**Background**

Our university robotics group studies how families teach a robot to find its way around their home. Children show it a route by coloured landmarks, and it must then drive that route alone, including single steps between rooms. Nothing we can buy both climbs a step and sees from table height. We need a personal mobile rover with a camera mast. We build it ourselves, five a year.

**Goals**

- Climb one 178 mm (7 in) step, the riser in our test homes.
- Keep all four wheels loaded with one wheel on a 30 mm object.
- Drive at 250 mm/s on a level floor and turn on the spot.
- Hold the camera at least 500 mm above the floor. It looks 90° to each side, 50° down and 40° up.
- One struck button cuts all motor power, and nothing drops.

**Constraints**

- Parked with straight wheels: at most 500 mm long and 700 mm high. Never wider than 400 mm while driving, at any steering angle.
- At most 8 kg, so that one adult can carry it upstairs.
- It survives 35 N against an outlying sensor (a door post), and its own weight, 70 N, on any one ground contact.
- 14.4 V nominal, from our 7.2 V stick packs, 88 x 34 x 17.5 mm.
- It carries our handheld computer in its card sleeve (130 x 86 x 26 mm, screen up), a 57 x 45 mm camera board, and two infrared range finders with ears 37 mm apart.
- Dry rooms, hard floors and carpet.
- Parts and shop work: about $4,000 a rover.
- We have a university workshop with machine tools, printers and an electronics bench. Local firms cast, mould, cut and fold sheet, cut gears, weld and make circuit boards, and we buy from the usual catalogues.

The designer's answer:

**Getting up a 178 mm step**

To roll up a step, a plain wheel needs a radius larger than the step's height. That means wheels over 356 mm across, and two in line would fill 712 mm of the 500 allowed. Tracked flippers would fit, but they add drives and mass that do nothing else.

The camera mast has to exist anyway, so I make it do the climbing. A 330 mm boom swings fore and aft and carries the heavy things at its top: body, main board and boom motor. Boom, body and head weigh about 3.0 kg of 7.1 kg. Swinging from 45° to 160° (measured from the rear) moves the centre of mass by (2.25 x 330 + 0.76 x 165) / 7.1 x 1.647 = 201 mm.

With the boom back, the front wheels start up the riser until the rover tips back onto two small omni wheels, each on its own tail. It drives forward, the boom swings over, and the front wheels come down on the step. The rear wheels then climb the riser with the boom far forward.

The tail sets the lift. In its lower holes its omni wheels stand 136 mm behind the rear axle and 113.5 mm above it, and touch the floor at 45.5° of tip. On a 228 mm wheelbase that lifts the front wheels 228 x sin 45.5° = 163 mm, 15 short of the step. I therefore mount the tail in a second set of holes, which turns it up by 9° and gives 180 mm.

The edge must also pass under the chassis. With 75 mm wheels it rises to 228/2 - 37.5 x √2 + 37.5 = 98.5 mm above the line of the treads. The rockers are arched to clear that by about 2 mm, and the centre frame's underside rises to 101.5 mm there.

**Four wheels on uneven floor**

A rigid chassis lifts a wheel over any object. Springs would keep the wheels down, but would also let the chassis sway as the boom moves. I use two rigid rockers joined by a differential of three equal mitre gears, so the frame takes the mean of their angles. One wheel on 30 mm needs asin(30/228) = 7.6° between the rockers; ±15° each gives nearly 30°.

The brief's worst load is the whole rover landing on one omni wheel. The lever is longest with the tail in its lower holes, 195 mm against 187, and I size for that: 70 N x 0.195 m = 13.7 N m about the pivot. At the teeth's mean radius of 10.4 mm that is 1.3 kN a mesh, and 2.6 kN on the idler. Its stud bends with about 400 MPa, so stud and half shafts are 42CrMo4, with a yield near 750.

Next to its gear each half shaft runs in a PTFE-lined bush. I estimate 2.7 kN there, or 2700 / (10 x 7) = 39 MPa, still to be tested. A ball bearing that fits there would dent.

**Wheels that drive and steer**

Each wheel has its own 12 V gearmotor: 0.7 N m rated and 80 rpm, or π x 75 x 80/60 = 314 mm/s. The rear pair pushes 2 x 0.7 / 0.0375 = 37 N, just over half the weight.

To spin about the rear axle, the front wheels toe in by atan(228/117) = 63°. Skid steering would save two servos, but it scrubs on carpet and spoils the wheel counts. Each front wheel therefore hangs from a kingpin and turns 90° each way.

A blow of 175 N at the axle, 2.5 times the weight, puts 175 x 57.6 / 9.2 = 1.1 kN on the lower kingpin bearing, which bears 1.5. A raised boss on the steering plate gives that 9.2 mm spread. A hobby servo turns the kingpin through two pins, so a blow does not bend its output shaft.

**Swinging the boom and keeping the body upright**

The level boom asks for 2.25 x 9.81 x 0.33 + 0.76 x 9.81 x 0.165 = 8.5 N m; I rate the drive at 10 and 15 peak. A planetary reducer would need a brake to hold when power is cut. A 50:1 worm set with a 4.1° lead angle locks itself. At 30% efficiency the 0.7 N m motor gives 0.7 x 50 x 0.3 = 10.5 N m, at 15°/s.

The body must stay upright. A parallel bar would do it, but 57.5° from mid-range its lever falls to 54%, and its force nearly doubles. Two loops of 2 mm steel rope on equal 42 mm pulleys inside the boom keep their lever throughout. They carry the boom's full torque to the frame: with 180 N preload, a strand sees 180 + 15 / 0.042 / 2 = 359 N at peak and breaks at 2.2 kN.

The boom is a 54 x 22 mm aluminium beam, pocketed to 2.5 mm walls, with screwed lids. It runs on the right of the frame, so frame and body sit 16 mm left of centre and the width stays in hand.

**Head and range finders**

Pan covers 210°, so it needs a servo with 270° of travel. A thin 25 mm bearing carries the neck. Tilt turns on two small bearings in one side plate of the head. If the 0.3 kg head were 50 mm out of balance, that would take 0.15 N m of the servo's 0.54. I size neck and head for three times their weight at the landing.

The range finders stand on rods glued into the shoulder axle. With 35 N at the bracket's tip, the rod's 4 mm neck sees 35 x 63 / 6.28 = 351 MPa. That rules out 6061; 7075-T6 yields near 500.

**Five a year for $4,000**

No tooling pays at this volume. Most structural pieces are 6061 plate, laser-cut, with the fine holes finished in a jig or on the mill. That asks for flat outlines, edge-tapped joints and dowels where bearings must line up. A few pieces are milled from solid, where pockets, steps or deep bearing seats need it. The tray and switch panel are folded 5052.

Panels are laser-cut ABS. The covers are 0.8 mm ABS bent hot, and the tails are acetal: about 10 MPa at the root under 70 N. The gear case is printed in PA12. Gears, worm set, wheels and servos come finished from catalogues.

**Power and leads**

Two packs in series feed a 15 A fuse, the main switch and a white cable up to the main board; all drives at their limits with the logic draw 13.1 A. The stop button faces out of the body's open back and cuts the motor feed.

Each wheel has its own small controller board on the inner side of its rocker, so one four-core lead per wheel comes down the boom instead of motor and encoder wires. Grommets line the boom's holes for them.

**Building and servicing it**

The differential's carrier comes first with its idler, then the frame plates, the side gears with their half shafts, tray and deck. The boom is built aside with ropes and leads and slid in from the right; one pin holds its axle. Rockers follow as finished units, then the body on the shoulder, the head and the covers. A separate boom cover gives access to the rope tensioners. The packs lift out once their strap is undone and their leads are unplugged.

**Check against the brief**

- 178 mm step: met in geometry with the tail raised (180 mm), 2 mm to spare. Tyre squash takes from that and from the 2 mm under the rockers: it must be measured, and the tail raised or the arch deepened to suit. Grip on the riser is to be tested.
- 30 mm object: met for the angle, 7.6° of nearly 30°. With the boom at 120° only 70 - 2 x 30 = 10 N rests on the rear pair; what a raised rear wheel leaves of it has to be worked out, and the boom's forward lean over such objects limited to suit.
- Speed: met by calculation, 314 mm/s.
- Turning on the spot: met, 63° of 90°. With the boom at 120° the front wheels carry about 30 N each, and turning them at rest takes up to 30 x 0.019 = 0.57 N m. That is just over the servo's rating but below its 0.75 peak, so the controller must first bring the boom upright.
- Camera: met with the boom upright, 593 mm high looking level and 536 looking fully down. With the boom leaned back to 50° it sinks to 516 and 459. While the camera guides the rover, the controller therefore keeps the boom within 26° of upright: 536 - 330 x (1 - cos 26°) = 503 mm. It looks 105° aside, 60° down, 45° up.
- Size: met. 412 mm long and 604 high when parked; about 330 wide at the worst steering angle, before the brakes widen the track.
- Mass: the budget was 6.3 kg and my tally is 7.1, which leaves 0.9 for the brakes, switches and strips named below. Within 8 without them, to be weighed with them.
- 35 N on a sensor: met for the rod, 351 MPa of about 500. The bracket's thread in acetal is to be tested.
- 70 N on one contact: met for tail (10 MPa of acetal's 65 or so) and idler stud (400 of 750) by calculation. The wheels hang on the gearmotors' own shafts, and the mitre teeth take 13.7 N m: the makers' limits for both must be had before release. The half shafts' outer ball bearings come close to their limit, an estimated 1.2 kN of 1.27, so they and the landing shock are to be tested. Brakes, switches and strips add to the load: above 70 x 1.27 / 1.2 = 74 N, or 7.5 kg, these bearings must be a larger size.
- Stop: the button cuts every motor, and the worm holds the boom while its friction stays above tan 4.1° = 0.07. Greased bronze has about 0.1 at rest, so shaking could let it creep: to be tested, with a brake on the boom motor if it does. Only gear friction then holds the head, which is to be tested. The wheels have no brake, so halfway up a step the rover can roll back: missed there. Each wheel motor needs a spring-applied brake that grips when power is cut; its torque has to be worked out, and it costs mass, current and length. The front motors leave only 18 mm between them, so the track must widen, for which the 400 mm limit leaves 70.
- 14.4 V, packs and carried units: met. Two packs in series, 88 mm long in a 104 mm frame; an 86 mm deck for the sleeve, 74 mm inside the head for the camera board, finder holes 37 mm apart.
- Cost: not costed, so the $4,000 stays open until parts and shop hours are added up. Laser-cut plate, catalogue gears, hobby servos and the absence of tooling serve it.

Weak spots: on a level floor the rover falls forward with the boom past about 140°, and only the controller prevents that. A boom switch and a tilt switch on the frame, independent of the controller, must stop the wheels and the boom's forward swing short of tipping; their angles have to be worked out for a braked stop from 314 mm/s, which itself pitches the rover forward. The boom has no slip clutch and passes the frame with 2 mm, so fingers must stay away. Soft pressure strips on both edges of the boom must stop its motor at a touch and still let a child's finger out; their thickness has to be tested, and near the foot it must stay under the 8 mm that the right half shaft leaves with the boom at 45°. The model that follows has none of these changes yet, and the brakes, switches and strips hold up its release. No joint is sealed, which suits dry rooms; for carpet, drag and steering torque have yet to be worked out.

design.py (build123d, millimetres) builds the pieces and their assembly, and ends with product, the parts list, where each made piece names the folder of its shop programs. Its other words: bodies: what moves as one, the first standing still; joins: how the copies of a body hold; joints: a tree, each at 0 in the pose drawn; stops: copies that meet at the end of a range; couples: gears, screws, belts and cables; rolls: how it runs on the floor; cables: drawn only; order: each copy with the way it comes from, and how far; show: about six seconds of the product at work; along: threaded on before the wire is fixed; yearly: how many are made in a year; spec: the ratings, loads, sizes and flows of such a product; drives: what moves each axis; tools: tool points with their payload. Part 1 of 4:

FILE: design.py
"""Four driven wheels on two rockers, and a swinging boom that carries a body and a camera head.

x runs to the robot's left, y to its rear, z up; the origin lies on the floor under the middle of the front axle.
"""
import math
from collections import defaultdict, namedtuple
from functools import cache

from build123d import *


# ---------------------------------------------------------------- axes and pose
WHEEL_D, WHEEL_W = 75, 38
AXLE_Z = WHEEL_D / 2
WHEELBASE = 228
STEER_X = 117                      # steering axes, each side of the middle
PIVOT_Y, PIVOT_Z = 120, 117        # rocker pivot
FOOT_Y, FOOT_Z = 80, 135           # lower pivot of the boom
BOOM_L = 330                       # between the boom's pivots
MID_X = 16                         # middle of frame and body: the boom takes the room on their right
TILT_Z = 131                       # tilt axis above the shoulder
TOE, BOOM_ANGLE, PAN, TILT = 61, 67, 105, 30
STEER_RANGE, ROCK_RANGE, PAN_RANGE = 90, 15, 105
BOOM_RANGE = (45, 160)             # from 45 on the omni wheels meet the floor before the body's hem
BOOM_MIDDLE = sum(BOOM_RANGE) / 2
TILT_UP, TILT_DOWN = 45, 60
SHOULDER_Y = FOOT_Y + BOOM_L * math.cos(math.radians(BOOM_ANGLE))
SHOULDER_Z = FOOT_Z + BOOM_L * math.sin(math.radians(BOOM_ANGLE))

# ---------------------------------------------------------------- standard sizes
PITCH = {2: 0.4, 3: 0.5, 4: 0.7, 5: 0.8, 6: 1, 8: 1.25, 22: 1}
CLEARANCE = {2: 2.4, 3: 3.4, 4: 4.5, 5: 5.5}
SUNK_HEAD = 2.24                   # ISO 10642 head, times the thread
LEAD_IN = 0.3
SLIP = 0.01                        # comes off a shaft that is pushed into a bearing or a reamed hub
NIP = 0.01                         # comes off the seat of a bearing or a dowel
BOND = 0.02                        # comes off a shaft that is set in its bearing with retaining compound
END_PLAY = 0.1
CROSS_PIN, AXLE_PIN = 3, 4         # ISO 8752 spring pins
DOWEL_D, DOWEL_L, DOWEL_SLIP = 3, 10, 0.02
Race = namedtuple("Race", "bore outside width flange flange_t inner")
F688 = Race(8, 16, 5, 18, 1.1, 10.6)
F6900 = Race(10, 22, 6, 25, 1.5, 14)
F6801 = Race(12, 21, 5, 23, 1.1, 14.8)
F6803 = Race(17, 26, 5, 28, 1.1, 19.7)
F6804 = Race(20, 32, 7, 35, 1.5, 23.8)
F6705 = Race(25, 32, 4, 34, 1, 27.4)
THRUST_D, THRUST_T, THRUST_WASHER_T = 19, 7, 2   # F8-19M ball thrust bearing
SHAFT_D = F6900.bore - SLIP
AXLE_D = F6801.bore - SLIP
SPINDLE_D = F688.bore - SLIP
SPINDLE_SHOULDER = 10.5            # bears on the inner ring of an F688 only

# Standard hobby servo, measured down from the face of its horn.
SERVO_L, SERVO_W, SERVO_H = 40, 20, 43
SERVO_NOSE = 10                    # output shaft from the near end of the case
SERVO_TOP, SERVO_LUG, SERVO_LUG_T = 7.5, 14, 2.5
SERVO_ROWS, SERVO_COLUMN = (-14, 34), 5          # lug holes, 48 x 10
SERVO_SCREWS = [(x, y) for x in (-7.5, 7.5) for y in (-7.5, 27.5)]
HORN_D, HORN_T, HORN_R = 19, 2.2, 6.5

# Wheel gearmotor, 35 mm, measured back from its face.
GEARHEAD_D, GEARHEAD_L, CAN_D, CAN_L, ENCODER_L = 35, 25, 30, 46, 14
MOTOR_BOSS, MOTOR_SHAFT_D, MOTOR_SHAFT_L, MOTOR_FLAT, MOTOR_PCD = 12, 5, 20, 2, 26
MOTOR_L = GEARHEAD_L + CAN_L + ENCODER_L

X, Y, Z = Vector(1, 0, 0), Vector(0, 1, 0), Vector(0, 0, 1)


# ---------------------------------------------------------------- features that many pieces share
Bore = namedtuple("Bore", "kind d at along depth through")


def polar(radius, angle, centre=(0, 0)):
    return (centre[0] + radius * math.cos(math.radians(angle)), centre[1] + radius * math.sin(math.radians(angle)))


def circle_of(pcd, centre=(0, 0), count=4, start=45):
    return [polar(pcd / 2, start + k * 360 / count, centre) for k in range(count)]


def across(kind, d, points, thickness, below=False):
    """Holes through a plate that lies on z = 0. kind: "plain", "clear", "sunk", "tap" or "ream"; d is the thread for clear, sunk and tap."""
    return [Bore(kind, d, Vector(x, y, 0 if below else thickness), Z if below else -Z, thickness, True) for x, y in points]


def blind(kind, d, points, along, depth):
    return [Bore(kind, d, Vector(p), Vector(along), depth, False) for p in points]


def passing(kind, d, points, along, depth):
    return [Bore(kind, d, Vector(p), Vector(along), depth, True) for p in points]


def drill_size(hole):
    """The drill that goes in first."""
    if hole.kind == "tap":
        return round(hole.d - PITCH[hole.d], 1)
    if hole.kind in ("ream", "mouth"):
        return round(hole.d - (0.2 if hole.d < 9 else 0.3), 1)
    return hole.d if hole.kind == "plain" else CLEARANCE[hole.d]


def drill_depth(hole):
    """To the end of the drill's full diameter: a blind tap needs three pitches more, a reamer a millimetre."""
    return hole.depth + (0 if hole.through else {"tap": 3 * PITCH.get(hole.d, 0), "ream": 1}.get(hole.kind, 0))


def mouth_size(hole):
    return {"sunk": SUNK_HEAD * hole.d, "ream": hole.d + 2 * LEAD_IN, "mouth": hole.d + 2 * LEAD_IN}.get(hole.kind)


def far_mouths(seats):
    """Lead-ins at the other ends of seats that take a bearing from each side."""
    return [Bore("mouth", seat.d, seat.at + seat.along * seat.depth, -seat.along, 1, True) for seat in seats]


def recess(d, at, along, depth):
    """A shallow seat with a lead-in and a flat floor."""
    return [Bore("mouth", d, Vector(at), along, depth, True)]


def revolved(points):
    """The half section of a round piece about z, from (radius, z)."""
    with BuildSketch(Plane.XZ) as half:
        Polygon(*points, align=None)
    return half.sketch


def cut_holes(holes):
    """Cuts a table of holes in the piece that is being built."""
    tools = []
    for hole in holes:
        r = (hole.d if hole.kind in ("tap", "ream", "mouth") else drill_size(hole)) / 2
        core, mouth, deep = drill_size(hole) / 2, (mouth_size(hole) or 2 * r) / 2, drill_depth(hole)
        points = [(0, 0), (mouth, 0), (r, mouth - r), (r, hole.depth)]
        points += [(0, deep)] if hole.through else [(core, hole.depth), (core, deep), (0, deep + core / math.tan(math.radians(59)))]
        section = Face(Wire.make_polygon([(a, 0, b) for a, b in dict.fromkeys(points)]))
        tools.append(Plane(hole.at, z_dir=hole.along) * Solid.revolve(section, 360, Axis.Z))
    add(tools, mode=Mode.SUBTRACT)


def stepped(steps, chamfer=LEAD_IN):
    """The outside of a turned piece as (radius, z), from its (diameter, length) steps; both ends are chamfered."""
    points, z = [], 0
    for d, length in steps:
        points += [(d / 2, z), (d / 2, z + length)]
        z += length
    first, last = points[0][0], points[-1][0]
    return [(first - chamfer, 0), (first, chamfer), *points[1:-1], (last, z - chamfer), (last - chamfer, z)]


def turned(outside):
    return revolved([(0, outside[0][1]), *outside, (0, outside[-1][1])])


def corners(sketch, *points):
    return [min(sketch.vertices(), key=lambda v: (v.X - x) ** 2 + (v.Y - y) ** 2) for x, y in points]


def arc_slot(radius, start, end, width, centre=(0, 0)):
    with BuildSketch() as slot:
        with BuildLine(mode=Mode.PRIVATE) as middle:
            CenterArc(centre, radius, start, end - start)
        SlotArc(middle.edge(), width)
    return slot.sketch


def involute(pitch_r, module, thickness, steps=4):
    """One flank of a 20 degree tooth as (radius, angle from the tooth's middle), from root to tip."""
    base, root, tip = pitch_r * math.cos(math.radians(20)), pitch_r - 1.25 * module, pitch_r + module
    roll = lambda r: math.tan(math.acos(base / r)) - math.acos(base / r)
    half = lambda r: thickness / 2 / pitch_r + roll(pitch_r) - roll(max(r, base))
    return [(r, half(r)) for r in (root + (tip - root) * k / steps for k in range(steps + 1))]


def toothed(flank, teeth, z=0, turn=0):
    """The outline of a wheel with that flank; the first tooth points along x."""
    points = []
    for k in range(teeth):
        middle = 2 * math.pi * k / teeth + turn
        points += [(r, middle - a) for r, a in flank] + [(r, middle + a) for r, a in flank[::-1]]
    return Wire.make_polygon([(r * math.cos(a), r * math.sin(a), z) for r, a in points])


BOTTOM = (Align.CENTER, Align.CENTER, Align.MIN)
TOP = (Align.CENTER, Align.CENTER, Align.MAX)


# ================================================================ rockers (drawn in y and z of the chassis)
ROCKER_X, ROCKER_T = 88, 8         # inner face
ROCKER_TOP, ROCKER_NOSE, ROCKER_CHIN = 143, -24, 83.5
LEG_Z, LEG_HALF = 58, 18
ROCKER_BACK = [(135, ROCKER_TOP), (192, 131), (236, 108)]
ROCKER_ARCH = [(WHEELBASE - LEG_HALF, 72), (125, 101), (54, ROCKER_CHIN)]        # the edge of a 178 mm step passes under it, 98.5 above the wheels' treads
ROCKER_WINDOWS = [((86, 119), 20), ((166, 117), 30), ((197, 107), 20)]
STEER_PLATE_Z, STEER_PLATE_T = 84.5, 8
STEER_PLATE_SCREWS = (-12, 13, 38)
MOTOR_PLATE_SCREWS = [(WHEELBASE + y, 73) for y in (-8, 8)]
TAIL_ROOT, TAIL_ROOT_R = (222, 100), 15
TAIL_PCD, TAIL_CLOCK, TAIL_RAISE = 18, 110, 9    # a second set of holes raises the tail: the front wheels then lift 180 mm instead of 163
TAIL_SCREWS = circle_of(TAIL_PCD, TAIL_ROOT, 3, TAIL_CLOCK)
RAISED_TAIL_SCREWS = circle_of(TAIL_PCD, TAIL_ROOT, 3, TAIL_CLOCK + 60 + TAIL_RAISE)
WHEEL_BOARD_AT, WHEEL_BOARD_W, WHEEL_BOARD_H = (227, 82), 36, 46
WHEEL_BOARD_HOLES = [(-14, 2), (14, 2)]
WHEEL_BOARD_POSTS = [(WHEEL_BOARD_AT[0] + y, WHEEL_BOARD_AT[1] + z) for y, z in WHEEL_BOARD_HOLES]
STOP_PIN_D, ROCKER_STOP_R = 6, 20
ROCKER_TOP_HOLES = (-14, 35, 84)
FLANGE_PCD, DECK_SLOPE = 24, 14    # the differential slopes with the deck that lies on it
ROCKER_FLANGE_SCREWS = circle_of(FLANGE_PCD, (PIVOT_Y, PIVOT_Z), 4, 45 + DECK_SLOPE)
ROCKER_HOLES = [
    *across("ream", F6900.bore, [(PIVOT_Y, PIVOT_Z)], ROCKER_T),
    *across("ream", STOP_PIN_D - 2 * NIP, [(PIVOT_Y, PIVOT_Z + ROCKER_STOP_R)], ROCKER_T),
    *blind("tap", 3, [(y, ROCKER_TOP, ROCKER_T / 2) for y in ROCKER_TOP_HOLES], -Y, 5),
    *across("clear", 3, ROCKER_FLANGE_SCREWS, ROCKER_T),
    *across("clear", 4, [(y, STEER_PLATE_Z + STEER_PLATE_T / 2) for y in STEER_PLATE_SCREWS], ROCKER_T),
    *across("tap", 4, MOTOR_PLATE_SCREWS + TAIL_SCREWS + RAISED_TAIL_SCREWS, ROCKER_T),
    *across("tap", 3, WHEEL_BOARD_POSTS, ROCKER_T),
]


@cache
def make_rocker():
    heel, toe = (WHEELBASE + LEG_HALF, LEG_Z), (WHEELBASE - LEG_HALF, LEG_Z)
    knee, brow = (WHEELBASE + LEG_HALF, 90), (ROCKER_NOSE, ROCKER_TOP)
    with BuildPart() as rocker:
        with BuildSketch() as side:
            with BuildLine():
                Polyline(ROCKER_ARCH[-1], (ROCKER_NOSE, ROCKER_CHIN), brow, ROCKER_BACK[0])
                ThreePointArc(*ROCKER_BACK)
                Polyline(ROCKER_BACK[-1], knee, heel, toe, ROCKER_ARCH[0])
                ThreePointArc(*ROCKER_ARCH)
            make_face()
            fillet(corners(side, brow, knee, ROCKER_BACK[-1], ROCKER_ARCH[0], ROCKER_ARCH[-1]), 10)
            fillet(corners(side, heel, toe, (ROCKER_NOSE, ROCKER_CHIN)), 3)
            for centre, d in ROCKER_WINDOWS:
                with Locations(centre):
                    Circle(d / 2, mode=Mode.SUBTRACT)
        extrude(amount=ROCKER_T)
        cut_holes(ROCKER_HOLES)
    return rocker.part


TAIL_T, TAIL_TIP_R = 10, 9
OMNI_AT = (364, 151)
TAIL_HOLES = across("clear", 4, circle_of(TAIL_PCD, TAIL_ROOT, 6, TAIL_CLOCK), TAIL_T) + across("clear", 5, [OMNI_AT], TAIL_T)


@cache
def make_tail_arm():
    root_top, root_bottom = polar(TAIL_ROOT_R, 132, TAIL_ROOT), polar(TAIL_ROOT_R, -48, TAIL_ROOT)
    tip_top, tip_bottom = polar(TAIL_TIP_R, 80, OMNI_AT), polar(TAIL_TIP_R, -90, OMNI_AT)
    with BuildPart() as arm:
        with BuildSketch():
            with BuildLine():
                ThreePointArc(root_top, (285, 155), tip_top)
                ThreePointArc(tip_top, polar(TAIL_TIP_R, 0, OMNI_AT), tip_bottom)
                ThreePointArc(tip_bottom, (295, 129), root_bottom)
                ThreePointArc(root_bottom, polar(TAIL_ROOT_R, 222, TAIL_ROOT), root_top)
            make_face()
        extrude(amount=TAIL_T)
        cut_holes(TAIL_HOLES)
    return arm.part


MOTOR_PLATE_T, MOTOR_PLATE_TOP = 4, 81
MOTOR_PLATE_HOLES = [              # about the rear axle
    *across("ream", MOTOR_BOSS, [(0, 0)], MOTOR_PLATE_T, below=True),
    *across("clear", 3, circle_of(MOTOR_PCD), MOTOR_PLATE_T),
    *across("sunk", 4, [(y - WHEELBASE, z - AXLE_Z) for y, z in MOTOR_PLATE_SCREWS], MOTOR_PLATE_T),
]


@cache
def make_rear_motor_plate():
    high = MOTOR_PLATE_TOP - AXLE_Z
    with BuildPart() as plate:
        with BuildSketch() as side:
            Circle(LEG_HALF)
            Rectangle(2 * LEG_HALF, high, align=(Align.CENTER, Align.MIN))
            fillet(corners(side, (-LEG_HALF, high), (LEG_HALF, high)), 3)
        extrude(amount=MOTOR_PLATE_T)
        cut_holes(MOTOR_PLATE_HOLES)
    return plate.part


# ================================================================ steering (about the steering axis, x outward)
SERVO_HOLES = [(x, y) for y in SERVO_ROWS for x in (-SERVO_COLUMN, SERVO_COLUMN)]
STEER_PLATE_IN, STEER_PLATE_OUT, STEER_PLATE_REAR = ROCKER_X + ROCKER_T - STEER_X, 23, 50
STEER_BOSS_D, STEER_BOSS_H = 30, 4               # spreads the two bearings to 9 mm: a wheel that runs into a step puts 1.1 kN on each, of 1.5
STEER_SEAT_L = STEER_PLATE_T + STEER_BOSS_H
STEER_SEAT = across("ream", F6803.outside - NIP, [(0, 0)], STEER_SEAT_L)
POST_T, FOOT_L, FOOT_T, FOOT_SCREW = 6, 10, 3, 6.5                       # the servo's brackets, measured from its lug holes
SERVO_FEET = list(zip(SERVO_ROWS, (-1, 1)))      # each row of lug holes, and the way that its bracket's foot points


def steering_plate_holes(side):
    return [*across("tap", 3, [(x, row + way * FOOT_SCREW) for row, way in SERVO_FEET for x in (-SERVO_COLUMN, SERVO_COLUMN)], STEER_PLATE_T),
            *blind("tap", 4, [(side * STEER_PLATE_IN, y, STEER_PLATE_T / 2) for y in STEER_PLATE_SCREWS], X * side, 9)]


def steering_plate_outline(side):
    with BuildSketch() as plan:
        with Locations((side * (STEER_PLATE_IN + STEER_PLATE_OUT) / 2, ROCKER_NOSE)):
            Rectangle(STEER_PLATE_OUT - STEER_PLATE_IN, STEER_PLATE_REAR - ROCKER_NOSE, align=(Align.CENTER, Align.MIN))
        fillet(corners(plan, (side * STEER_PLATE_OUT, ROCKER_NOSE), (side * STEER_PLATE_OUT, STEER_PLATE_REAR)), 8)
    return plan.sketch


def steering_plate(side):
    with BuildPart() as plate:
        extrude(steering_plate_outline(side), STEER_PLATE_T)
        Cylinder(STEER_BOSS_D / 2, STEER_SEAT_L, align=BOTTOM)
        cut_holes(STEER_SEAT + far_mouths(STEER_SEAT) + steering_plate_holes(side))
    return plate.part


@cache
def make_right_steering_plate():
    return steering_plate(-1)


@cache
def make_left_steering_plate():
    return steering_plate(1)


# The kingpin's collar sits in a recess of the bracket over four screws, and carries the lower bearing
KINGPIN_COLLAR_D, KINGPIN_RECESS, KINGPIN_GAP, KINGPIN_PCD = 19, 1.5, 1, 11
CIRCLIP_T, CIRCLIP_GROOVE_D, CIRCLIP_GROOVE_W, KINGPIN_RIM = 1, 16.2, 1.1, 1.2   # DIN 471, for 17 mm
KINGPIN_JOURNAL = STEER_SEAT_L + 2 * F6803.flange_t + END_PLAY
KINGPIN_GROOVE_Z = KINGPIN_RECESS + KINGPIN_GAP + KINGPIN_JOURNAL
KINGPIN_L = KINGPIN_GROOVE_Z + CIRCLIP_GROOVE_W + KINGPIN_RIM
KINGPIN_OUTSIDE = stepped([(KINGPIN_COLLAR_D - 2 * SLIP, KINGPIN_RECESS + KINGPIN_GAP), (F6803.bore - SLIP, KINGPIN_JOURNAL), (CIRCLIP_GROOVE_D, CIRCLIP_GROOVE_W),
                           (F6803.bore - SLIP, KINGPIN_RIM)])
# The kingpins and the tilt spindle take the horn's torque by two pins, and leave blows to the bearings
DRIVE_PIN_D, DRIVE_PIN_L, HORN_GAP = 2, 5, 0.5
DRIVE_PINS = [(-HORN_R, 0), (HORN_R, 0)]
KINGPIN_HOLES = [*blind("tap", 3, [(x, y, 0) for x, y in circle_of(KINGPIN_PCD)], Z, 6.5),
                 *blind("ream", DRIVE_PIN_D - NIP, [(x, y, KINGPIN_L) for x, y in DRIVE_PINS], -Z, 3)]


@cache
def make_kingpin():
    with BuildPart() as pin:
        revolve(turned(KINGPIN_OUTSIDE))
        cut_holes(KINGPIN_HOLES)
    return pin.part


ANGLE_LONG, ANGLE_SHORT, ANGLE_T, ANGLE_L = 60, 35, 6, 34      # 60 x 35 x 6 angle; the long leg hangs down beside the wheel
ANGLE_BACK = 23                    # its back, inboard of the steering axis
ANGLE_TOP = STEER_PLATE_Z - F6803.flange_t - KINGPIN_GAP
ANGLE_AXLE = ANGLE_TOP - AXLE_Z
BRACKET_HOLES = [
    *across("sunk", 3, circle_of(KINGPIN_PCD, (ANGLE_BACK, 0)), ANGLE_T),
    *passing("ream", MOTOR_BOSS, [(0, 0, ANGLE_AXLE)], X, ANGLE_T),
    *passing("clear", 3, [(0, y, z) for y, z in circle_of(MOTOR_PCD, (0, ANGLE_AXLE))], X, ANGLE_T),
]


@cache
def make_steering_bracket():
    with BuildPart() as bracket:
        with BuildSketch(Plane.XZ):
            Rectangle(ANGLE_SHORT, ANGLE_T, align=(Align.MIN, Align.MIN))
            Rectangle(ANGLE_T, ANGLE_LONG, align=(Align.MIN, Align.MIN))
        extrude(amount=ANGLE_L / 2, both=True)
        cut_holes(recess(KINGPIN_COLLAR_D, (ANGLE_BACK, 0, 0), Z, KINGPIN_RECESS) + BRACKET_HOLES)
    return bracket.part


STEER_HORN_Z = ANGLE_TOP - KINGPIN_RECESS + KINGPIN_L + HORN_GAP
SERVO_BRACKET_H = STEER_HORN_Z + SERVO_LUG - STEER_PLATE_Z - STEER_PLATE_T
BOSS_RELIEF_D, BOSS_RELIEF_H = STEER_BOSS_D + 0.4, 7                     # the front bracket reaches over the boss and its bearing
SERVO_BRACKET_HOLES = [*across("clear", 3, [(-SERVO_COLUMN, FOOT_SCREW), (SERVO_COLUMN, FOOT_SCREW)], FOOT_T, below=True),
                       *blind("tap", 3, [(x, 0, SERVO_BRACKET_H) for x in (-SERVO_COLUMN, SERVO_COLUMN)], -Z, 7)]


@cache
def make_servo_bracket():
    with BuildPart() as bracket:
        Box(SERVO_W, POST_T, SERVO_BRACKET_H, align=BOTTOM)
        Box(SERVO_W, FOOT_L, FOOT_T, align=(Align.CENTER, Align.MIN, Align.MIN))
        with Locations((0, SERVO_ROWS[0], 0)):
            Cylinder(BOSS_RELIEF_D / 2, BOSS_RELIEF_H, align=BOTTOM, mode=Mode.SUBTRACT)
        cut_holes(SERVO_BRACKET_HOLES)
    return bracket.part


# ================================================================ wheels
WHEEL_IN = -16                     # inner face of a wheel, from the steering axis
HUB_IN = WHEEL_IN + 2
HUB_HEX, HUB_L, HUB_STUD_L = 12, 24, 12          # the 12 mm hexagon and M4 stud of model-car wheels
HUB_RELIEF_D, HUB_RELIEF_L, HUB_SCREW_Z = 3, 1.5, 5
HUB_BORE = blind("ream", MOTOR_SHAFT_D, [(0, 0, 0)], Z, 14)
HUB_HOLES = passing("tap", 4, [(0, HUB_HEX / 2, HUB_SCREW_Z)], -Y, 4.6)
WHEEL_WEB = 5
HUB_STUD = stepped([(HUB_RELIEF_D, HUB_RELIEF_L), (4, HUB_STUD_L - HUB_RELIEF_L)], 0.5)[2:]


@cache
def make_wheel_hub():
    with BuildPart() as hub:
        with BuildSketch():
            RegularPolygon(HUB_HEX / 2, 6, major_radius=False)
        extrude(amount=HUB_L)
        revolve(turned([(HUB_RELIEF_D / 2, HUB_L), *[(r, HUB_L + z) for r, z in HUB_STUD]]))
        cut_holes(HUB_BORE + HUB_HOLES)
    return hub.part


RIM_D, RIM_LIP_D, RIM_WALL, SPOKES = 54, 57, 2, 5


@cache
def make_wheel():
    seat, inside = HUB_IN - WHEEL_IN + HUB_L, RIM_D / 2 - RIM_WALL
    with BuildPart() as wheel:
        revolve(revolved([(inside, 0), (RIM_LIP_D / 2, 0), (RIM_LIP_D / 2, 2), (RIM_D / 2, 2), (RIM_D / 2, WHEEL_W - 2), (RIM_LIP_D / 2, WHEEL_W - 2),
                          (RIM_LIP_D / 2, WHEEL_W), (inside + 1, WHEEL_W), (inside, WHEEL_W - 2)]))
        revolve(revolved([(2.1, seat - 5), (9, seat - 5), (9, seat + WHEEL_WEB), (7, seat + WHEEL_WEB + 2), (5.5, seat + WHEEL_WEB + 2), (5.5, seat + WHEEL_WEB), (2.1, seat + WHEEL_WEB)]))
        for k in range(SPOKES):
            with BuildSketch(Plane.XZ.rotated((0, 0, 360 * k / SPOKES))):
                Polygon((8, seat - 2), (inside + 0.5, seat + 3), (inside + 0.5, WHEEL_W - 1.5), (17, WHEEL_W - 2), (8, seat + WHEEL_WEB + 1), align=None)
            extrude(amount=2.3, both=True)
        with BuildSketch(Plane.XY.offset(seat)):
            RegularPolygon(HUB_HEX / 2 + 0.05, 6, major_radius=False, rotation=30)
        extrude(amount=-5, mode=Mode.SUBTRACT)
    return wheel.part


@cache
def make_tyre():
    with BuildPart() as tyre:
        with BuildSketch(Plane.XZ) as section:
            Polygon((RIM_LIP_D / 2, 0), (WHEEL_D / 2, 0), (WHEEL_D / 2, WHEEL_W), (RIM_LIP_D / 2, WHEEL_W), (RIM_LIP_D / 2, WHEEL_W - 2),
                    (RIM_D / 2, WHEEL_W - 2), (RIM_D / 2, 2), (RIM_LIP_D / 2, 2), align=None)
            fillet(section.vertices().group_by(Axis.X)[-1], 5)
        revolve()
    return tyre.part


OMNI_D, OMNI_W, OMNI_BORE = 40, 26, 8
ROLLER_R, ROLLER_L, ROLLER_PIN = 14, 20, 2.5     # two rows of three barrel rollers
ROLLERS = [(z, turn + 120 * k) for z, turn in ((6.5, 0), (19.5, 60)) for k in range(3)]
SLEEVE_L = OMNI_W + 1
SLEEVE_OUTSIDE = stepped([(OMNI_BORE - 0.1, SLEEVE_L)])
SLEEVE_BORE = passing("plain", 5.1, [(0, 0, 0)], Z, SLEEVE_L)


def roller_place(z, angle):
    return Location(Plane((*polar(ROLLER_R, angle), z), z_dir=(*polar(1, angle + 90), 0)))


@cache
def make_omni_frame():
    with BuildPart() as frame:
        Cylinder(7, OMNI_W, align=BOTTOM)
        for z, turn in ROLLERS[::3]:
            with BuildSketch(Plane.XY.offset(z)):
                Circle(OMNI_D / 2 - 1.5)
                with PolarLocations(ROLLER_R + 3.5, 3, turn):
                    Rectangle(20, ROLLER_L + 0.6, mode=Mode.SUBTRACT)
            extrude(amount=3, both=True)
        with Locations(*[roller_place(*roller) for roller in ROLLERS]):
            Cylinder(ROLLER_PIN / 2, ROLLER_L + 1.6)
        Cylinder(OMNI_BORE / 2, OMNI_W, align=BOTTOM, mode=Mode.SUBTRACT)
    return frame.part


@cache
def make_omni_roller():
    bore, half = ROLLER_PIN / 2 + 0.1, ROLLER_L / 2
    end = math.sqrt((OMNI_D / 2) ** 2 - half ** 2) - ROLLER_R
    with BuildPart() as roller:
        with BuildSketch(Plane.XZ):
            with BuildLine():
                Polyline((end, half), (bore, half), (bore, -half), (end, -half))
                ThreePointArc((end, -half), (OMNI_D / 2 - ROLLER_R, 0), (end, half))
            make_face()
        revolve()
    return roller.part


@cache
def make_omni_sleeve():
    with BuildPart() as sleeve:
        revolve(turned(SLEEVE_OUTSIDE))
        cut_holes(SLEEVE_BORE)
    return sleeve.part


# ================================================================ differential
# The carrier is drawn about the middle of the rocker pivot.
FRAME_HALF, FRAME_T = 52, 6        # inner faces of the frame plates, from MID_X
CARRIER_T, CARRIER_FRONT, CARRIER_REAR = 25, -13, 42
MITRE_MODULE, MITRE_TEETH, MITRE_FACE = 1.25, 20, 6
MITRE_BACK, MITRE_HUB_D, MITRE_PIN_Z, MITRE_NOSE = 23, 22, 19, 8.5       # from the apex of the three gears
SHIM_T = 1
# Next to its gear each half shaft rocks in a wrapped flanged bush, ISO 3547, which takes the blow when the rover tips back
BUSH_D, BUSH_L, BUSH_FLANGE_D, BUSH_FLANGE_T = 12, 7, 18, 1
BUSH_GRIP, BUSH_PLAY, BUSH_LEAD_IN = 0.03, 0.03, 0.8                     # it closes by its grip in a 12 H7 seat; the play comes off the shaft
CARRIER_WINDOW, CARRIER_WINDOW_R = MITRE_BACK + SHIM_T + BUSH_FLANGE_T, 6.5
CARRIER_END_SCREWS, CARRIER_DOWEL = [(18, -6.5), (18, 6.5), (36, 0)], (28, 7)
DECK_SCREWS = [(x, y) for x in (-31, 31) for y in (18, 35)]
STUD_SPIGOT_D, STUD_SPIGOT_L = 10, CARRIER_REAR - CARRIER_WINDOW - 0.5
STUD_ROOT_R = 0.8                  # at both sides of the idler stud's collar; chamfers in carrier and gear clear it
CARRIER_WALL, CARRIER_RACE_D = FRAME_HALF - CARRIER_WINDOW, F6900.outside - NIP
CARRIER_SEATS = [hole for s in (-1, 1) for hole in passing("ream", BUSH_D, [(s * FRAME_HALF, 0, 0)], -s * X, CARRIER_WALL)]
CARRIER_HOLES = [
    *passing("ream", STUD_SPIGOT_D, [(0, CARRIER_REAR, 0)], -Y, CARRIER_REAR - CARRIER_WINDOW),
    *[hole for s in (-1, 1) for hole in blind("tap", 4, [(s * FRAME_HALF, y, z) for y, z in CARRIER_END_SCREWS], -s * X, 9)],
    *[hole for s in (-1, 1) for hole in blind("ream", DOWEL_D - NIP, [(s * FRAME_HALF, *CARRIER_DOWEL)], -s * X, DOWEL_L / 2)],
    *blind("tap", 3, [(x, y, CARRIER_T / 2) for x, y in DECK_SCREWS], -Z, 7),
]


def carrier_outline():
    with BuildSketch() as plan:
        with Locations((0, CARRIER_FRONT)):
            Rectangle(2 * FRAME_HALF, CARRIER_REAR - CARRIER_FRONT, align=(Align.CENTER, Align.MIN))
            Rectangle(2 * CARRIER_WINDOW, CARRIER_WINDOW - CARRIER_FRONT, align=(Align.CENTER, Align.MIN), mode=Mode.SUBTRACT)
        fillet(corners(plan, (-CARRIER_WINDOW, CARRIER_WINDOW), (CARRIER_WINDOW, CARRIER_WINDOW)), CARRIER_WINDOW_R)
    return plan.sketch


@cache
def make_differential_carrier():
    with BuildPart() as carrier:
        extrude(carrier_outline(), CARRIER_T / 2, both=True)
        cut_holes(CARRIER_SEATS)
        chamfer([e for e in carrier.edges().filter_by(GeomType.CIRCLE) if abs(abs(e.arc_center.X) - CARRIER_WINDOW) < 0.01], BUSH_LEAD_IN)
        for s in (-1, 1):
            cut_holes(recess(CARRIER_RACE_D, (s * FRAME_HALF, 0, 0), -s * X, F6900.width))
        cut_holes(CARRIER_HOLES)
        chamfer([e for e in carrier.edges().filter_by(GeomType.CIRCLE) if (e.arc_center - Y * CARRIER_WINDOW).length < 0.01], STUD_ROOT_R)
    return carrier.part


@cache
def make_pivot_bush():
    """The seat of its flange lies on z = 0, with the flange above it."""
    with BuildPart() as bush:
        Cylinder(BUSH_FLANGE_D / 2, BUSH_FLANGE_T, align=BOTTOM)
        Cylinder((BUSH_D + BUSH_GRIP) / 2, BUSH_L - BUSH_FLANGE_T, align=TOP)
        Hole((F6900.bore + BUSH_GRIP) / 2)
    return bush.part


@cache
def make_mitre_gear():
    """About its apex; the teeth are those of the spur wheel on the back cone."""
    pitch_r, slant = MITRE_MODULE * MITRE_TEETH / 2, math.sqrt(0.5)
    cone = pitch_r / slant
    flank = [(r * slant / (cone / slant - r * slant), a / slant) for r, a in involute(cone, MITRE_MODULE, math.pi * MITRE_MODULE / 2 - 0.1)]
    on_back = lambda depth: (pitch_r - depth * slant, pitch_r + depth * slant)
    inner = 1 - MITRE_FACE / cone
    tip, heel = on_back(-MITRE_MODULE - 0.2), on_back(2 * MITRE_MODULE)
    with BuildPart() as gear:
        add(Solid.make_loft([toothed([(r * z, a) for r, a in flank], MITRE_TEETH, z) for z in (6, 15)], ruled=True))
        revolve(turned([(2 * pitch_r * inner - MITRE_NOSE, MITRE_NOSE), (tip[0] * inner, tip[1] * inner), tip, heel]), mode=Mode.INTERSECT)
        with Locations((0, 0, MITRE_BACK)):
            Cylinder(MITRE_HUB_D / 2, MITRE_BACK - heel[1] + 0.2, align=TOP)
        cut_holes(across("plain", F6900.bore, [(0, 0)], MITRE_BACK) + passing("plain", CROSS_PIN, [(0, MITRE_HUB_D / 2, MITRE_PIN_Z)], -Y, MITRE_HUB_D))
        chamfer(gear.faces().sort_by(Axis.Z)[-1].inner_wires()[0].edges(), STUD_ROOT_R)
    return gear.part


STUD_COLLAR_T, STUD_JOURNAL_L = CARRIER_WINDOW - MITRE_BACK, MITRE_BACK - MITRE_NOSE + 0.2
STUD_L = STUD_SPIGOT_L + STUD_COLLAR_T + STUD_JOURNAL_L
STUD_OUTSIDE = stepped([(STUD_SPIGOT_D - SLIP, STUD_SPIGOT_L), (16, STUD_COLLAR_T), (F6900.bore - 0.05, STUD_JOURNAL_L)])
STUD_HOLES = blind("tap", 6, [(0, 0, 0)], Z, 9.5) + blind("tap", 4, [(0, 0, STUD_L)], -Z, 8)


@cache
def make_idler_stud():
    with BuildPart() as stud:
        revolve(turned(STUD_OUTSIDE))
        collar = stud.faces().filter_by(Plane.XY).sort_by(Axis.Z)[1:-1]
        fillet([side.inner_wires()[0].edge() for side in collar], STUD_ROOT_R)
        cut_holes(STUD_HOLES)
    return stud.part


FLANGE_D, FLANGE_T, FLANGE_BOSS_D, FLANGE_L, FLANGE_PIN_Z = 30, 5, 18, 12, 8.5
FLANGE_OUTSIDE = stepped([(FLANGE_D, FLANGE_T), (FLANGE_BOSS_D, FLANGE_L - FLANGE_T)])
FLANGE_BORE = across("ream", F6900.bore, [(0, 0)], FLANGE_L)
FLANGE_HOLES = [*across("tap", 3, circle_of(FLANGE_PCD), FLANGE_T, below=True),
                *passing("plain", CROSS_PIN, [(0, FLANGE_BOSS_D / 2, FLANGE_PIN_Z)], -Y, FLANGE_BOSS_D)]


@cache
def make_shaft_flange():
    with BuildPart() as flange:
        revolve(turned(FLANGE_OUTSIDE))
        cut_holes(FLANGE_BORE + FLANGE_HOLES)
    return flange.part


def cross_holes(stations, d=SHAFT_D):
    return passing("plain", CROSS_PIN, [(0, d / 2, z) for z in stations], -Y, d)


HALF_SHAFT_COLLAR = 12
HALF_SHAFT_JOURNAL = FRAME_HALF + F6900.flange_t + END_PLAY - MITRE_NOSE
HALF_SHAFT_RACE, HALF_SHAFT_RAMP = 10, 2         # a ramp leads up to the end of the journal, which carries the ball bearing


def half_shaft_length(side):
    return ROCKER_X + ROCKER_T - side * MID_X - MITRE_NOSE


def half_shaft_outside(side):
    """From the gear outward: the journal for bush and ball bearing, a collar up to the flange, and the seat of flange and rocker."""
    seat, plain = FLANGE_L + ROCKER_T, HALF_SHAFT_JOURNAL - HALF_SHAFT_RACE
    outside = stepped([(F6900.bore - BUSH_PLAY, plain), (SHAFT_D, HALF_SHAFT_RACE), (HALF_SHAFT_COLLAR, half_shaft_length(side) - HALF_SHAFT_JOURNAL - seat), (SHAFT_D, seat)], 0.5)
    outside[outside.index((SHAFT_D / 2, plain))] = (SHAFT_D / 2, plain + HALF_SHAFT_RAMP)
    return outside


def half_shaft_holes(side):
    return cross_holes([MITRE_PIN_Z - MITRE_NOSE, half_shaft_length(side) - ROCKER_T - FLANGE_PIN_Z])


def half_shaft(side):
    with BuildPart() as shaft:
        revolve(turned(half_shaft_outside(side)))
        cut_holes(half_shaft_holes(side))
    return shaft.part


@cache
def make_right_half_shaft():
    return half_shaft(-1)


@cache
def make_left_half_shaft():
    return half_shaft(1)


# ================================================================ centre frame (drawn in y and z of the chassis)
def on_slope(u, w):
    """A place on the carrier, in y and z of the chassis."""
    c, s = math.cos(math.radians(DECK_SLOPE)), math.sin(math.radians(DECK_SLOPE))
    return (PIVOT_Y + u * c - w * s, PIVOT_Z + u * s + w * c)


FRAME_BOSS_R, FRAME_REAR, FRAME_BOTTOM, FRAME_TAIL_TOP = 25, 178, 101.5, 138     # nothing of the frame hangs below the rockers' arch
FRAME_CHIN, FRAME_KNEE = on_slope(-54, -CARRIER_T / 2), (112, FRAME_BOTTOM)
TRAY_W, TRAY_SCREWS, TRAY_SCREW_H = -11.5, (-44, -24), 10.5              # the tray slopes with the carrier, ahead of it
SWITCH_Y, SWITCH_Z, SWITCH_SCREW_Y, SWITCH_SCREWS = 194, 114, 171, (-6, 6)       # the switch panel closes the frame's rear
FRAME_SCREWS = [on_slope(u, TRAY_W + TRAY_SCREW_H) for u in TRAY_SCREWS] + [(SWITCH_SCREW_Y, SWITCH_Z + z) for z in SWITCH_SCREWS]
BOOM_STOP_R, OVERRUN = 17, 2       # the hard stops lie OVERRUN degrees past the boom's range
FRAME_PILOT = F6900.flange         # on the flange of the carrier's outer bearing
# A flange with a spigot holds each axle of the boom, and is its only close bore there
AXLE_SPIGOT_D, AXLE_SPIGOT_L, AXLE_DISC_D, AXLE_DISC_T, AXLE_BOSS_D, AXLE_BOSS_L, AXLE_PCD = 16, 5.5, 36, 6, 18, 8, 28
AXLE_FLANGE_PIN = AXLE_DISC_T + AXLE_BOSS_L / 2                          # from the plate
AXLE_FLANGE_OUTSIDE = stepped([(AXLE_SPIGOT_D - SLIP, AXLE_SPIGOT_L), (AXLE_DISC_D, AXLE_DISC_T), (AXLE_BOSS_D, AXLE_BOSS_L)])
AXLE_FLANGE_BORE = across("ream", F6801.bore, [(0, 0)], AXLE_SPIGOT_L + AXLE_DISC_T + AXLE_BOSS_L, below=True)


def axle_pin_holes(stations, d=AXLE_D):
    return passing("plain", AXLE_PIN, [(d / 2, 0, z) for z in stations], -X, d)


AXLE_FLANGE_HOLES = [*passing("tap", 4, [(x, y, AXLE_SPIGOT_L) for x, y in circle_of(AXLE_PCD)], Z, AXLE_DISC_T),
                     *axle_pin_holes([AXLE_SPIGOT_L + AXLE_FLANGE_PIN], AXLE_BOSS_D)]


@cache
def make_axle_flange():
    with BuildPart() as flange:
        revolve(turned(AXLE_FLANGE_OUTSIDE))
        cut_holes(AXLE_FLANGE_BORE + AXLE_FLANGE_HOLES)
    return flange.part


def axle_flange_seat(centre, thickness, below):
    """In a plate that has the flange on one face and the screws' heads in the other."""
    return across("ream", AXLE_SPIGOT_D, [centre], thickness, below) + across("sunk", 4, circle_of(AXLE_PCD, centre, 4, 45 + BOOM_MIDDLE), thickness, not below)


def frame_plate_holes(side):
    holes = across("ream", FRAME_PILOT, [(PIVOT_Y, PIVOT_Z)], FRAME_T, below=side > 0) + across("ream", DOWEL_D + DOWEL_SLIP, [on_slope(*CARRIER_DOWEL)], FRAME_T, below=side > 0)
    holes += across("sunk", 4, [on_slope(*p) for p in CARRIER_END_SCREWS], FRAME_T, below=side < 0) + across("sunk", 3, FRAME_SCREWS, FRAME_T, below=side < 0)
    if side < 0:
        return holes + axle_flange_seat((FOOT_Y, FOOT_Z), FRAME_T, False) + across("ream", STOP_PIN_D - 2 * NIP, [(FOOT_Y, FOOT_Z - BOOM_STOP_R)], FRAME_T, below=True)
    return holes + across("ream", F6801.bore, [(FOOT_Y, FOOT_Z)], FRAME_T, below=True)


def frame_plate(side):
    crown, chin = polar(FRAME_BOSS_R, 77, (FOOT_Y, FOOT_Z)), polar(FRAME_BOSS_R, 220, (FOOT_Y, FOOT_Z))
    others = [FRAME_CHIN, FRAME_KNEE, (FRAME_REAR, FRAME_BOTTOM), (FRAME_REAR, FRAME_TAIL_TOP)]
    with BuildPart() as plate:
        with BuildSketch() as outline:
            with BuildLine():
                ThreePointArc(crown, polar(FRAME_BOSS_R, 150, (FOOT_Y, FOOT_Z)), chin)
                Polyline(chin, *others, crown)
            make_face()
            fillet(corners(outline, *others), 4)
            if side > 0:
                add(arc_slot(ROCKER_STOP_R, 90 - ROCK_RANGE + 0.5, 90 + ROCK_RANGE - 0.5, STOP_PIN_D + 0.4, (PIVOT_Y, PIVOT_Z)), mode=Mode.SUBTRACT)
        extrude(amount=FRAME_T)
        cut_holes(frame_plate_holes(side))
    return plate.part


@cache
def make_right_frame_plate():
    return frame_plate(-1)


@cache
def make_left_frame_plate():
    return frame_plate(1)


PDA_W, PDA_L, PDA_T, PDA_FRONT, PDA_SLEEVE_T = 84, 130, 16, -26, 10      # the handheld lies head forward in its card sleeve
STANDOFF_AF, STANDOFF_STUD = 5.5, 5
DECK_T, DECK_W, DECK_REAR = 3, 86, 113
STRAP_Y, STRAP_W, STRAP_T = 96, 4, 1
DECK_EAR_W, DECK_EAR_L = 3, 25     # a notch in each ear keeps the tie in its place
DECK_STOPS = [(x, PDA_FRONT + PDA_L + STANDOFF_AF / 2) for x in (-29, 29)]       # two posts hold the handheld when the rover tips back
DECK_HOLES = across("sunk", 3, DECK_SCREWS, DECK_T) + across("tap", 3, DECK_STOPS, DECK_T)


@cache
def make_deck():
    with BuildPart() as deck:
        with BuildSketch():
            with Locations((0, (CARRIER_FRONT + DECK_REAR) / 2)):
                RectangleRounded(DECK_W, DECK_REAR - CARRIER_FRONT, 3)
            with Locations((0, DECK_REAR - DECK_EAR_L / 2)):
                RectangleRounded(DECK_W + 2 * DECK_EAR_W, DECK_EAR_L, 2)
            with Locations(*[(s * (DECK_W / 2 + DECK_EAR_W), STRAP_Y) for s in (-1, 1)]):
                Rectangle(2 * DECK_EAR_W, STRAP_W + 1, mode=Mode.SUBTRACT)
            with Locations((0, 5)):                # over the gears
                RectangleRounded(38, 26, 4, mode=Mode.SUBTRACT)
            with Locations((0, 67)):
                RectangleRounded(60, 40, 8, mode=Mode.SUBTRACT)
        extrude(amount=DECK_T)
        cut_holes(DECK_HOLES)
    return deck.part


# Tray and switch panel are channels between the frame plates, each drawn about the frame's middle with its web's outside on z = 0.
TRAY_T, TRAY_BEND, TRAY_CORNER, CLINCH_HOLE = 1.5, 1.5, 3, 4.2
TRAY_FOLD = TRAY_BEND + TRAY_T
PACK_W, PACK_H, PACK_L, PACK_STRAP_W = 34, 17.5, 88, 12                  # six-cell 2/3 A stick packs, two crosswise, which lift out forward
TRAY_REAR = CARRIER_FRONT - 3.5
TRAY_FRONT = TRAY_REAR - 2 * PACK_W
TRAY_SIDE_H, TRAY_SIDES = 20, {-1: (-62, TRAY_REAR), 1: (TRAY_FRONT, TRAY_REAR)}
TRAY_LIP_H, TRAY_LIP_W, TRAY_LIP_X = 8, 28, 24   # a lip each side of the strap keeps the packs while it is undone
PLUG_BLOCK_U = -73
TRAY_NUTS = [(s, u) for s in (-1, 1) for u in TRAY_SCREWS] + [(1, PLUG_BLOCK_U)]
SWITCH_PANEL_W, SWITCH_SIDE_H, SWITCH_X, SWITCH_CUTOUT, FUSE_D = 24, 28, 20, (19.2, 12.9), 12.2


def folded_edge(inside_r, t, high):
    """Section of a flange that folds up by 90 degrees; its outer face stands on x = 0 and the sheet lies toward -x."""
    out = inside_r + t
    with BuildSketch() as fold:
        with BuildLine():
            CenterArc((-out, out), out, -90, 90)
            Polyline((0, out), (0, high), (-t, high), (-t, out))
            CenterArc((-out, out), inside_r, -90, 90)
            Line((-out, t), (-out, 0))
        make_face()
    return fold.sketch


def channel_side(side, start, end, high):
    """Folds up a side of the channel that is being built."""
    extrude(Plane((side * FRAME_HALF, (start + end) / 2, 0), x_dir=side * X, z_dir=-side * Y) * folded_edge(TRAY_BEND, TRAY_T, high), (end - start) / 2, both=True)
    fillet([e for e in edges().filter_by(Axis.X) if abs(e.center().Z - high) < 0.01 and side * e.center().X > 0], TRAY_CORNER)


def tray_floor():
    half, middle = FRAME_HALF - TRAY_FOLD, (TRAY_FRONT + TRAY_REAR) / 2
    with BuildSketch() as floor:
        Polygon((1 - half, TRAY_FRONT), (half, TRAY_FRONT), (half, TRAY_REAR), (-half, TRAY_REAR), (-half, TRAY_SIDES[-1][0]), (1 - half, TRAY_SIDES[-1][0]), align=None)
        fillet(corners(floor, (1 - half, TRAY_FRONT)), TRAY_CORNER)
        with Locations((-25, middle), (25, middle)):           # the packs cool through these
            RectangleRounded(26, 48, 8, mode=Mode.SUBTRACT)
    return floor.sketch


@cache
def make_battery_tray():
    with BuildPart() as tray:
        extrude(tray_floor(), TRAY_T)
        for side, ends in TRAY_SIDES.items():
            channel_side(side, *ends, TRAY_SIDE_H)
            extrude(Plane((side * TRAY_LIP_X, TRAY_FRONT - TRAY_FOLD, 0), x_dir=-Y, z_dir=-X) * folded_edge(TRAY_BEND, TRAY_T, TRAY_LIP_H), TRAY_LIP_W / 2, both=True)
        for side, u in TRAY_NUTS:
            cut_holes(passing("plain", CLINCH_HOLE, [(side * FRAME_HALF, u, TRAY_SCREW_H)], -side * X, TRAY_T))
    return tray.part


def switch_panel_web():
    with BuildSketch() as web:
        Rectangle(2 * (FRAME_HALF - TRAY_FOLD), SWITCH_PANEL_W)
        with Locations((-SWITCH_X, 0)):
            Rectangle(*SWITCH_CUTOUT, mode=Mode.SUBTRACT)
        with Locations((SWITCH_X, 0)):
            Circle(FUSE_D / 2, mode=Mode.SUBTRACT)
    return web.sketch


@cache
def make_switch_panel():
    with BuildPart() as panel:
        extrude(switch_panel_web(), TRAY_T)
        for side in (-1, 1):
            channel_side(side, -SWITCH_PANEL_W / 2, SWITCH_PANEL_W / 2, SWITCH_SIDE_H)
            cut_holes(passing("plain", CLINCH_HOLE, [(side * FRAME_HALF, y, SWITCH_Y - SWITCH_SCREW_Y) for y in SWITCH_SCREWS], -side * X, TRAY_T))
    return panel.part


# ================================================================ boom (y runs along it from the foot; its outer face is z = 0)
BOOM_W, BOOM_T, BOOM_GAP = 54, 22, 2
BOOM_X = MID_X - FRAME_HALF - FRAME_T - BOOM_GAP - BOOM_T                # its outer face
BOOM_WALL, BOOM_FLOOR, LID_T, LID_LIP, LID_PLAY = 2.5, 2, 3, 1.2, 0.15
BOOM_BOSS_D, BOOM_BOSS_Z, BOOM_SEAT_Z, AXLE_CLEAR = 28, 6, 1.5, 12.5
BOOM_SEAT_D = F6801.outside - NIP
BOOM_PIVOTS = [(0, 0), (0, BOOM_L)]
LID_SEAMS = (78, 232)              # a lid for each pivot, and between them a cover that comes off for the ropes' tensioners
LID_ROWS, POST_X = {"foot": (30, 50, 70), "cover": (90, 220), "shoulder": (244, 272, 300)}, 12
LID_POSTS = {name: [(x, y) for x in (-POST_X, POST_X) for y in rows] for name, rows in LID_ROWS.items()}
LID_DOWELS = {name: [LID_POSTS[name][0], LID_POSTS[name][-1]] for name in ("foot", "shoulder")}        # they line a lid's bearing up with the beam's
BOOM_POSTS, BOOM_POST_D = [post for posts in LID_POSTS.values() for post in posts], 7
BOOM_DOWELS = [post for posts in LID_DOWELS.values() for post in posts]
LID_SCREWS = {name: [post for post in posts if post not in BOOM_DOWELS] for name, posts in LID_POSTS.items()}
BOOM_SCREWS = [post for posts in LID_SCREWS.values() for post in posts]
LID_Z = BOOM_T - LID_T
WIRE_HOLE_D, WIRE_HOLE_Y, LID_WIRE_Y = 15, 36, 58
WIRE_HOLES = [(0, WIRE_HOLE_Y), (0, BOOM_L - WIRE_HOLE_Y)]
GROMMET_BORE, GROMMET_D, GROMMET_LIP = 12, 18, 1.2                       # one lines each hole that the harness passes
TIE_STATIONS, TIE_HALF, TIE_HOLE_D = (48, BOOM_L / 2, BOOM_L - 48), 3.5, 3
BEAM_HOLES = [
    *across("plain", AXLE_CLEAR, BOOM_PIVOTS, BOOM_SEAT_Z),
    *across("plain", WIRE_HOLE_D, WIRE_HOLES, BOOM_FLOOR),
    *across("plain", TIE_HOLE_D, [(x, y) for y in TIE_STATIONS for x in (-TIE_HALF, TIE_HALF)], BOOM_FLOOR),
    *blind("tap", 3, [(x, y, LID_Z) for x, y in BOOM_SCREWS], -Z, 7),
    *blind("ream", DOWEL_D - NIP, [(x, y, LID_Z) for x, y in BOOM_DOWELS], -Z, DOWEL_L - LID_T),
]

def boom_outline(inset=0):
    with BuildSketch() as outline:
        with Locations((0, BOOM_L / 2)):
            SlotCenterToCenter(BOOM_L, BOOM_W - 2 * inset, rotation=90)
    return outline.sketch


@cache
def make_boom_beam():
    with BuildPart() as beam:
        extrude(boom_outline(), BOOM_T)
        extrude(Pos(Z=BOOM_FLOOR) * boom_outline(BOOM_WALL), BOOM_T, mode=Mode.SUBTRACT)
        extrude(Pos(Z=LID_Z) * boom_outline(LID_LIP), LID_T, mode=Mode.SUBTRACT)
        with Locations(*BOOM_POSTS):
            Cylinder(BOOM_POST_D / 2, LID_Z, align=BOTTOM)
        with Locations(*BOOM_PIVOTS):
            Cylinder(BOOM_BOSS_D / 2, BOOM_BOSS_Z, align=BOTTOM)
        with Locations(*[(x, y, BOOM_SEAT_Z) for x, y in BOOM_PIVOTS]):
            Cylinder(BOOM_SEAT_D / 2, BOOM_BOSS_Z, align=BOTTOM, mode=Mode.SUBTRACT)
        chamfer([e for e in beam.edges().filter_by(GeomType.CIRCLE) if abs(e.radius - BOOM_SEAT_D / 2) < 0.01 and e.center().Z > BOOM_BOSS_Z - 0.1], LEAD_IN)
        cut_holes(BEAM_HOLES)
    return beam.part


HUB_SPIGOT_D, HUB_FLANGE_D, HUB_FLANGE_T, HUB_PCD = 26, 42, 4, 35        # the shoulder hub
FOOT_LID_HOLES = [*across("ream", BOOM_SEAT_D, BOOM_PIVOTS[:1], LID_T, below=True), *across("ream", DOWEL_D + DOWEL_SLIP, LID_DOWELS["foot"], LID_T, below=True),
                  *across("sunk", 3, LID_SCREWS["foot"], LID_T)]
BOOM_COVER_HOLES = across("sunk", 3, LID_SCREWS["cover"], LID_T)
SHOULDER_LID_HOLES = [*across("ream", HUB_SPIGOT_D, BOOM_PIVOTS[1:], LID_T), *across("ream", DOWEL_D + DOWEL_SLIP, LID_DOWELS["shoulder"], LID_T),
                      *across("sunk", 3, circle_of(HUB_PCD, BOOM_PIVOTS[1]), LID_T, below=True), *across("sunk", 3, LID_SCREWS["shoulder"], LID_T)]


def lid_outline(start, end):
    with BuildSketch() as outline:
        add(boom_outline(LID_LIP + LID_PLAY))
        with Locations((0, (start + end) / 2)):
            Rectangle(BOOM_W, end - start - 2 * LID_PLAY, mode=Mode.INTERSECT)
    return outline.sketch


@cache
def make_foot_lid():
    with BuildPart() as lid:
        with BuildSketch():
            add(lid_outline(-BOOM_W, LID_SEAMS[0]))
            add(arc_slot(BOOM_STOP_R, -BOOM_RANGE[1] - OVERRUN, -BOOM_RANGE[0] + OVERRUN, STOP_PIN_D + 0.4), mode=Mode.SUBTRACT)
            with Locations((0, LID_WIRE_Y)):
                Circle(WIRE_HOLE_D / 2, mode=Mode.SUBTRACT)
        extrude(amount=LID_T)
        cut_holes(FOOT_LID_HOLES)
    return lid.part


@cache
def make_boom_cover():
    with BuildPart() as cover:
        extrude(lid_outline(*LID_SEAMS), LID_T)
        cut_holes(BOOM_COVER_HOLES)
    return cover.part


@cache
def make_shoulder_lid():
    with BuildPart() as lid:
        extrude(lid_outline(LID_SEAMS[1], BOOM_L + BOOM_W), LID_T)
        cut_holes(SHOULDER_LID_HOLES)
    return lid.part


# Two rope loops keep the body upright and bring the boom's whole torque down to the frame. Each is set to 180 N; at the drive's peak a strand
# pulls 360 N and breaks at 2.2 kN. With the axles they give 500 N m a radian: the level boom sags by 0.9 degrees
ROPE_D, PULLEY_PITCH_D, PULLEY_D = 2, 42, 47
PULLEY_Z = BOOM_BOSS_Z + F6801.flange_t + END_PLAY                       # its face, between the two bearings
PULLEY_L = LID_Z - F6801.flange_t - END_PLAY - PULLEY_Z
PULLEY_NOSE_D, PULLEY_NOSE_L, GROOVE_W, GROOVE_PITCH = 14.5, 0.4, 2.1, 5.2
PULLEY_DISC_T = PULLEY_L - 2 * PULLEY_NOSE_L
GROOVES = [(PULLEY_L + s * GROOVE_PITCH) / 2 for s in (-1, 1)]
GROOVE_R = (PULLEY_PITCH_D - ROPE_D + GROOVE_W) / 2                      # centre of a groove's round bottom
STOP_SLEEVE_D, STOP_SLEEVE_L, STOP_SLEEVE_R = 4.4, 10, 20.7              # swaged onto the rope
NOTCH_W, NOTCH_FLOOR, NOTCH_R = STOP_SLEEVE_L + 0.1, 16, 2               # the sleeves drop into one notch, and the pin runs from it to the other
PULLEY_OUTSIDE = stepped([(PULLEY_NOSE_D, PULLEY_NOSE_L), (PULLEY_D, PULLEY_DISC_T), (PULLEY_NOSE_D, PULLEY_NOSE_L)], 0.1)
PULLEY_BORE = across("ream", F6801.bore, [(0, 0)], PULLEY_L)
PULLEY_HOLES = axle_pin_holes([PULLEY_L / 2], 2 * NOTCH_FLOOR)


@cache
def make_pulley():
    with BuildPart() as pulley:
        revolve(turned(PULLEY_OUTSIDE))
        with BuildSketch(Plane.XZ):
            with Locations(*[(GROOVE_R + 3, z) for z in GROOVES]):
                SlotCenterToCenter(6, GROOVE_W)
        revolve(mode=Mode.SUBTRACT)
        with BuildSketch():
            with PolarLocations(NOTCH_FLOOR, 2):
                RectangleRounded(PULLEY_D / 2, NOTCH_W, NOTCH_R, align=(Align.MIN, Align.CENTER))
        extrude(amount=PULLEY_L, mode=Mode.SUBTRACT)
        cut_holes(PULLEY_BORE + PULLEY_HOLES)
    return pulley.part


@cache
def make_rope():
    with BuildPart() as rope:
        with BuildSketch(Plane.XZ):
            with Locations((PULLEY_PITCH_D / 2, 0)):
                Circle(ROPE_D / 2)
        sweep(path=boom_outline((BOOM_W - PULLEY_PITCH_D) / 2).wire())
    return rope.part


@cache
def make_rope_sleeve():
    """About its pulley's axis."""
    with BuildPart() as sleeve:
        with Locations(Plane((STOP_SLEEVE_R, 0, 0), z_dir=Y)):
            Cylinder(STOP_SLEEVE_D / 2, STOP_SLEEVE_L)
        Torus(PULLEY_PITCH_D / 2, ROPE_D / 2 + 0.02, mode=Mode.SUBTRACT)
    return sleeve.part


TENSIONER_STAGGER = 20             # those of the two loops lie this far each side of the cover's middle


@cache
def make_rope_tensioner():
    half = [(3, 10), (2.6, 15), (1.9, 15), (1.9, 32), (ROPE_D / 2, 32)]  # the barrel, and a swaged stud
    with BuildPart() as tensioner:
        revolve(revolved([*half, *[(r, -z) for r, z in half[::-1]]]))
    return tensioner.part


BODY_HALF, BODY_PLATE_T, PANEL_T = 47, 6, 5      # inner faces of the body plates, from MID_X
AXLE_PIN_Z = PULLEY_Z + PULLEY_L / 2
FOOT_AXLE_L = MID_X + FRAME_HALF + FRAME_T - BOOM_X
FOOT_AXLE_END_D, FOOT_AXLE_END_L = F6801.bore - 0.1, FRAME_T + 2         # the left frame plate only steadies it
FOOT_AXLE_OUTSIDE = stepped([(AXLE_D, FOOT_AXLE_L - FOOT_AXLE_END_L), (FOOT_AXLE_END_D, FOOT_AXLE_END_L)], 0.5)
FOOT_AXLE_HOLES = axle_pin_holes([AXLE_PIN_Z, MID_X - FRAME_HALF + AXLE_FLANGE_PIN - BOOM_X])
SHOULDER_AXLE_L = MID_X + BODY_HALF + BODY_PLATE_T - BOOM_X
SHOULDER_AXLE_OUTSIDE = stepped([(AXLE_D, SHOULDER_AXLE_L)], 0.5)
ROD_SOCKET_D, ROD_SOCKET_L = 6, 9  # the range finders' rods are glued into its ends
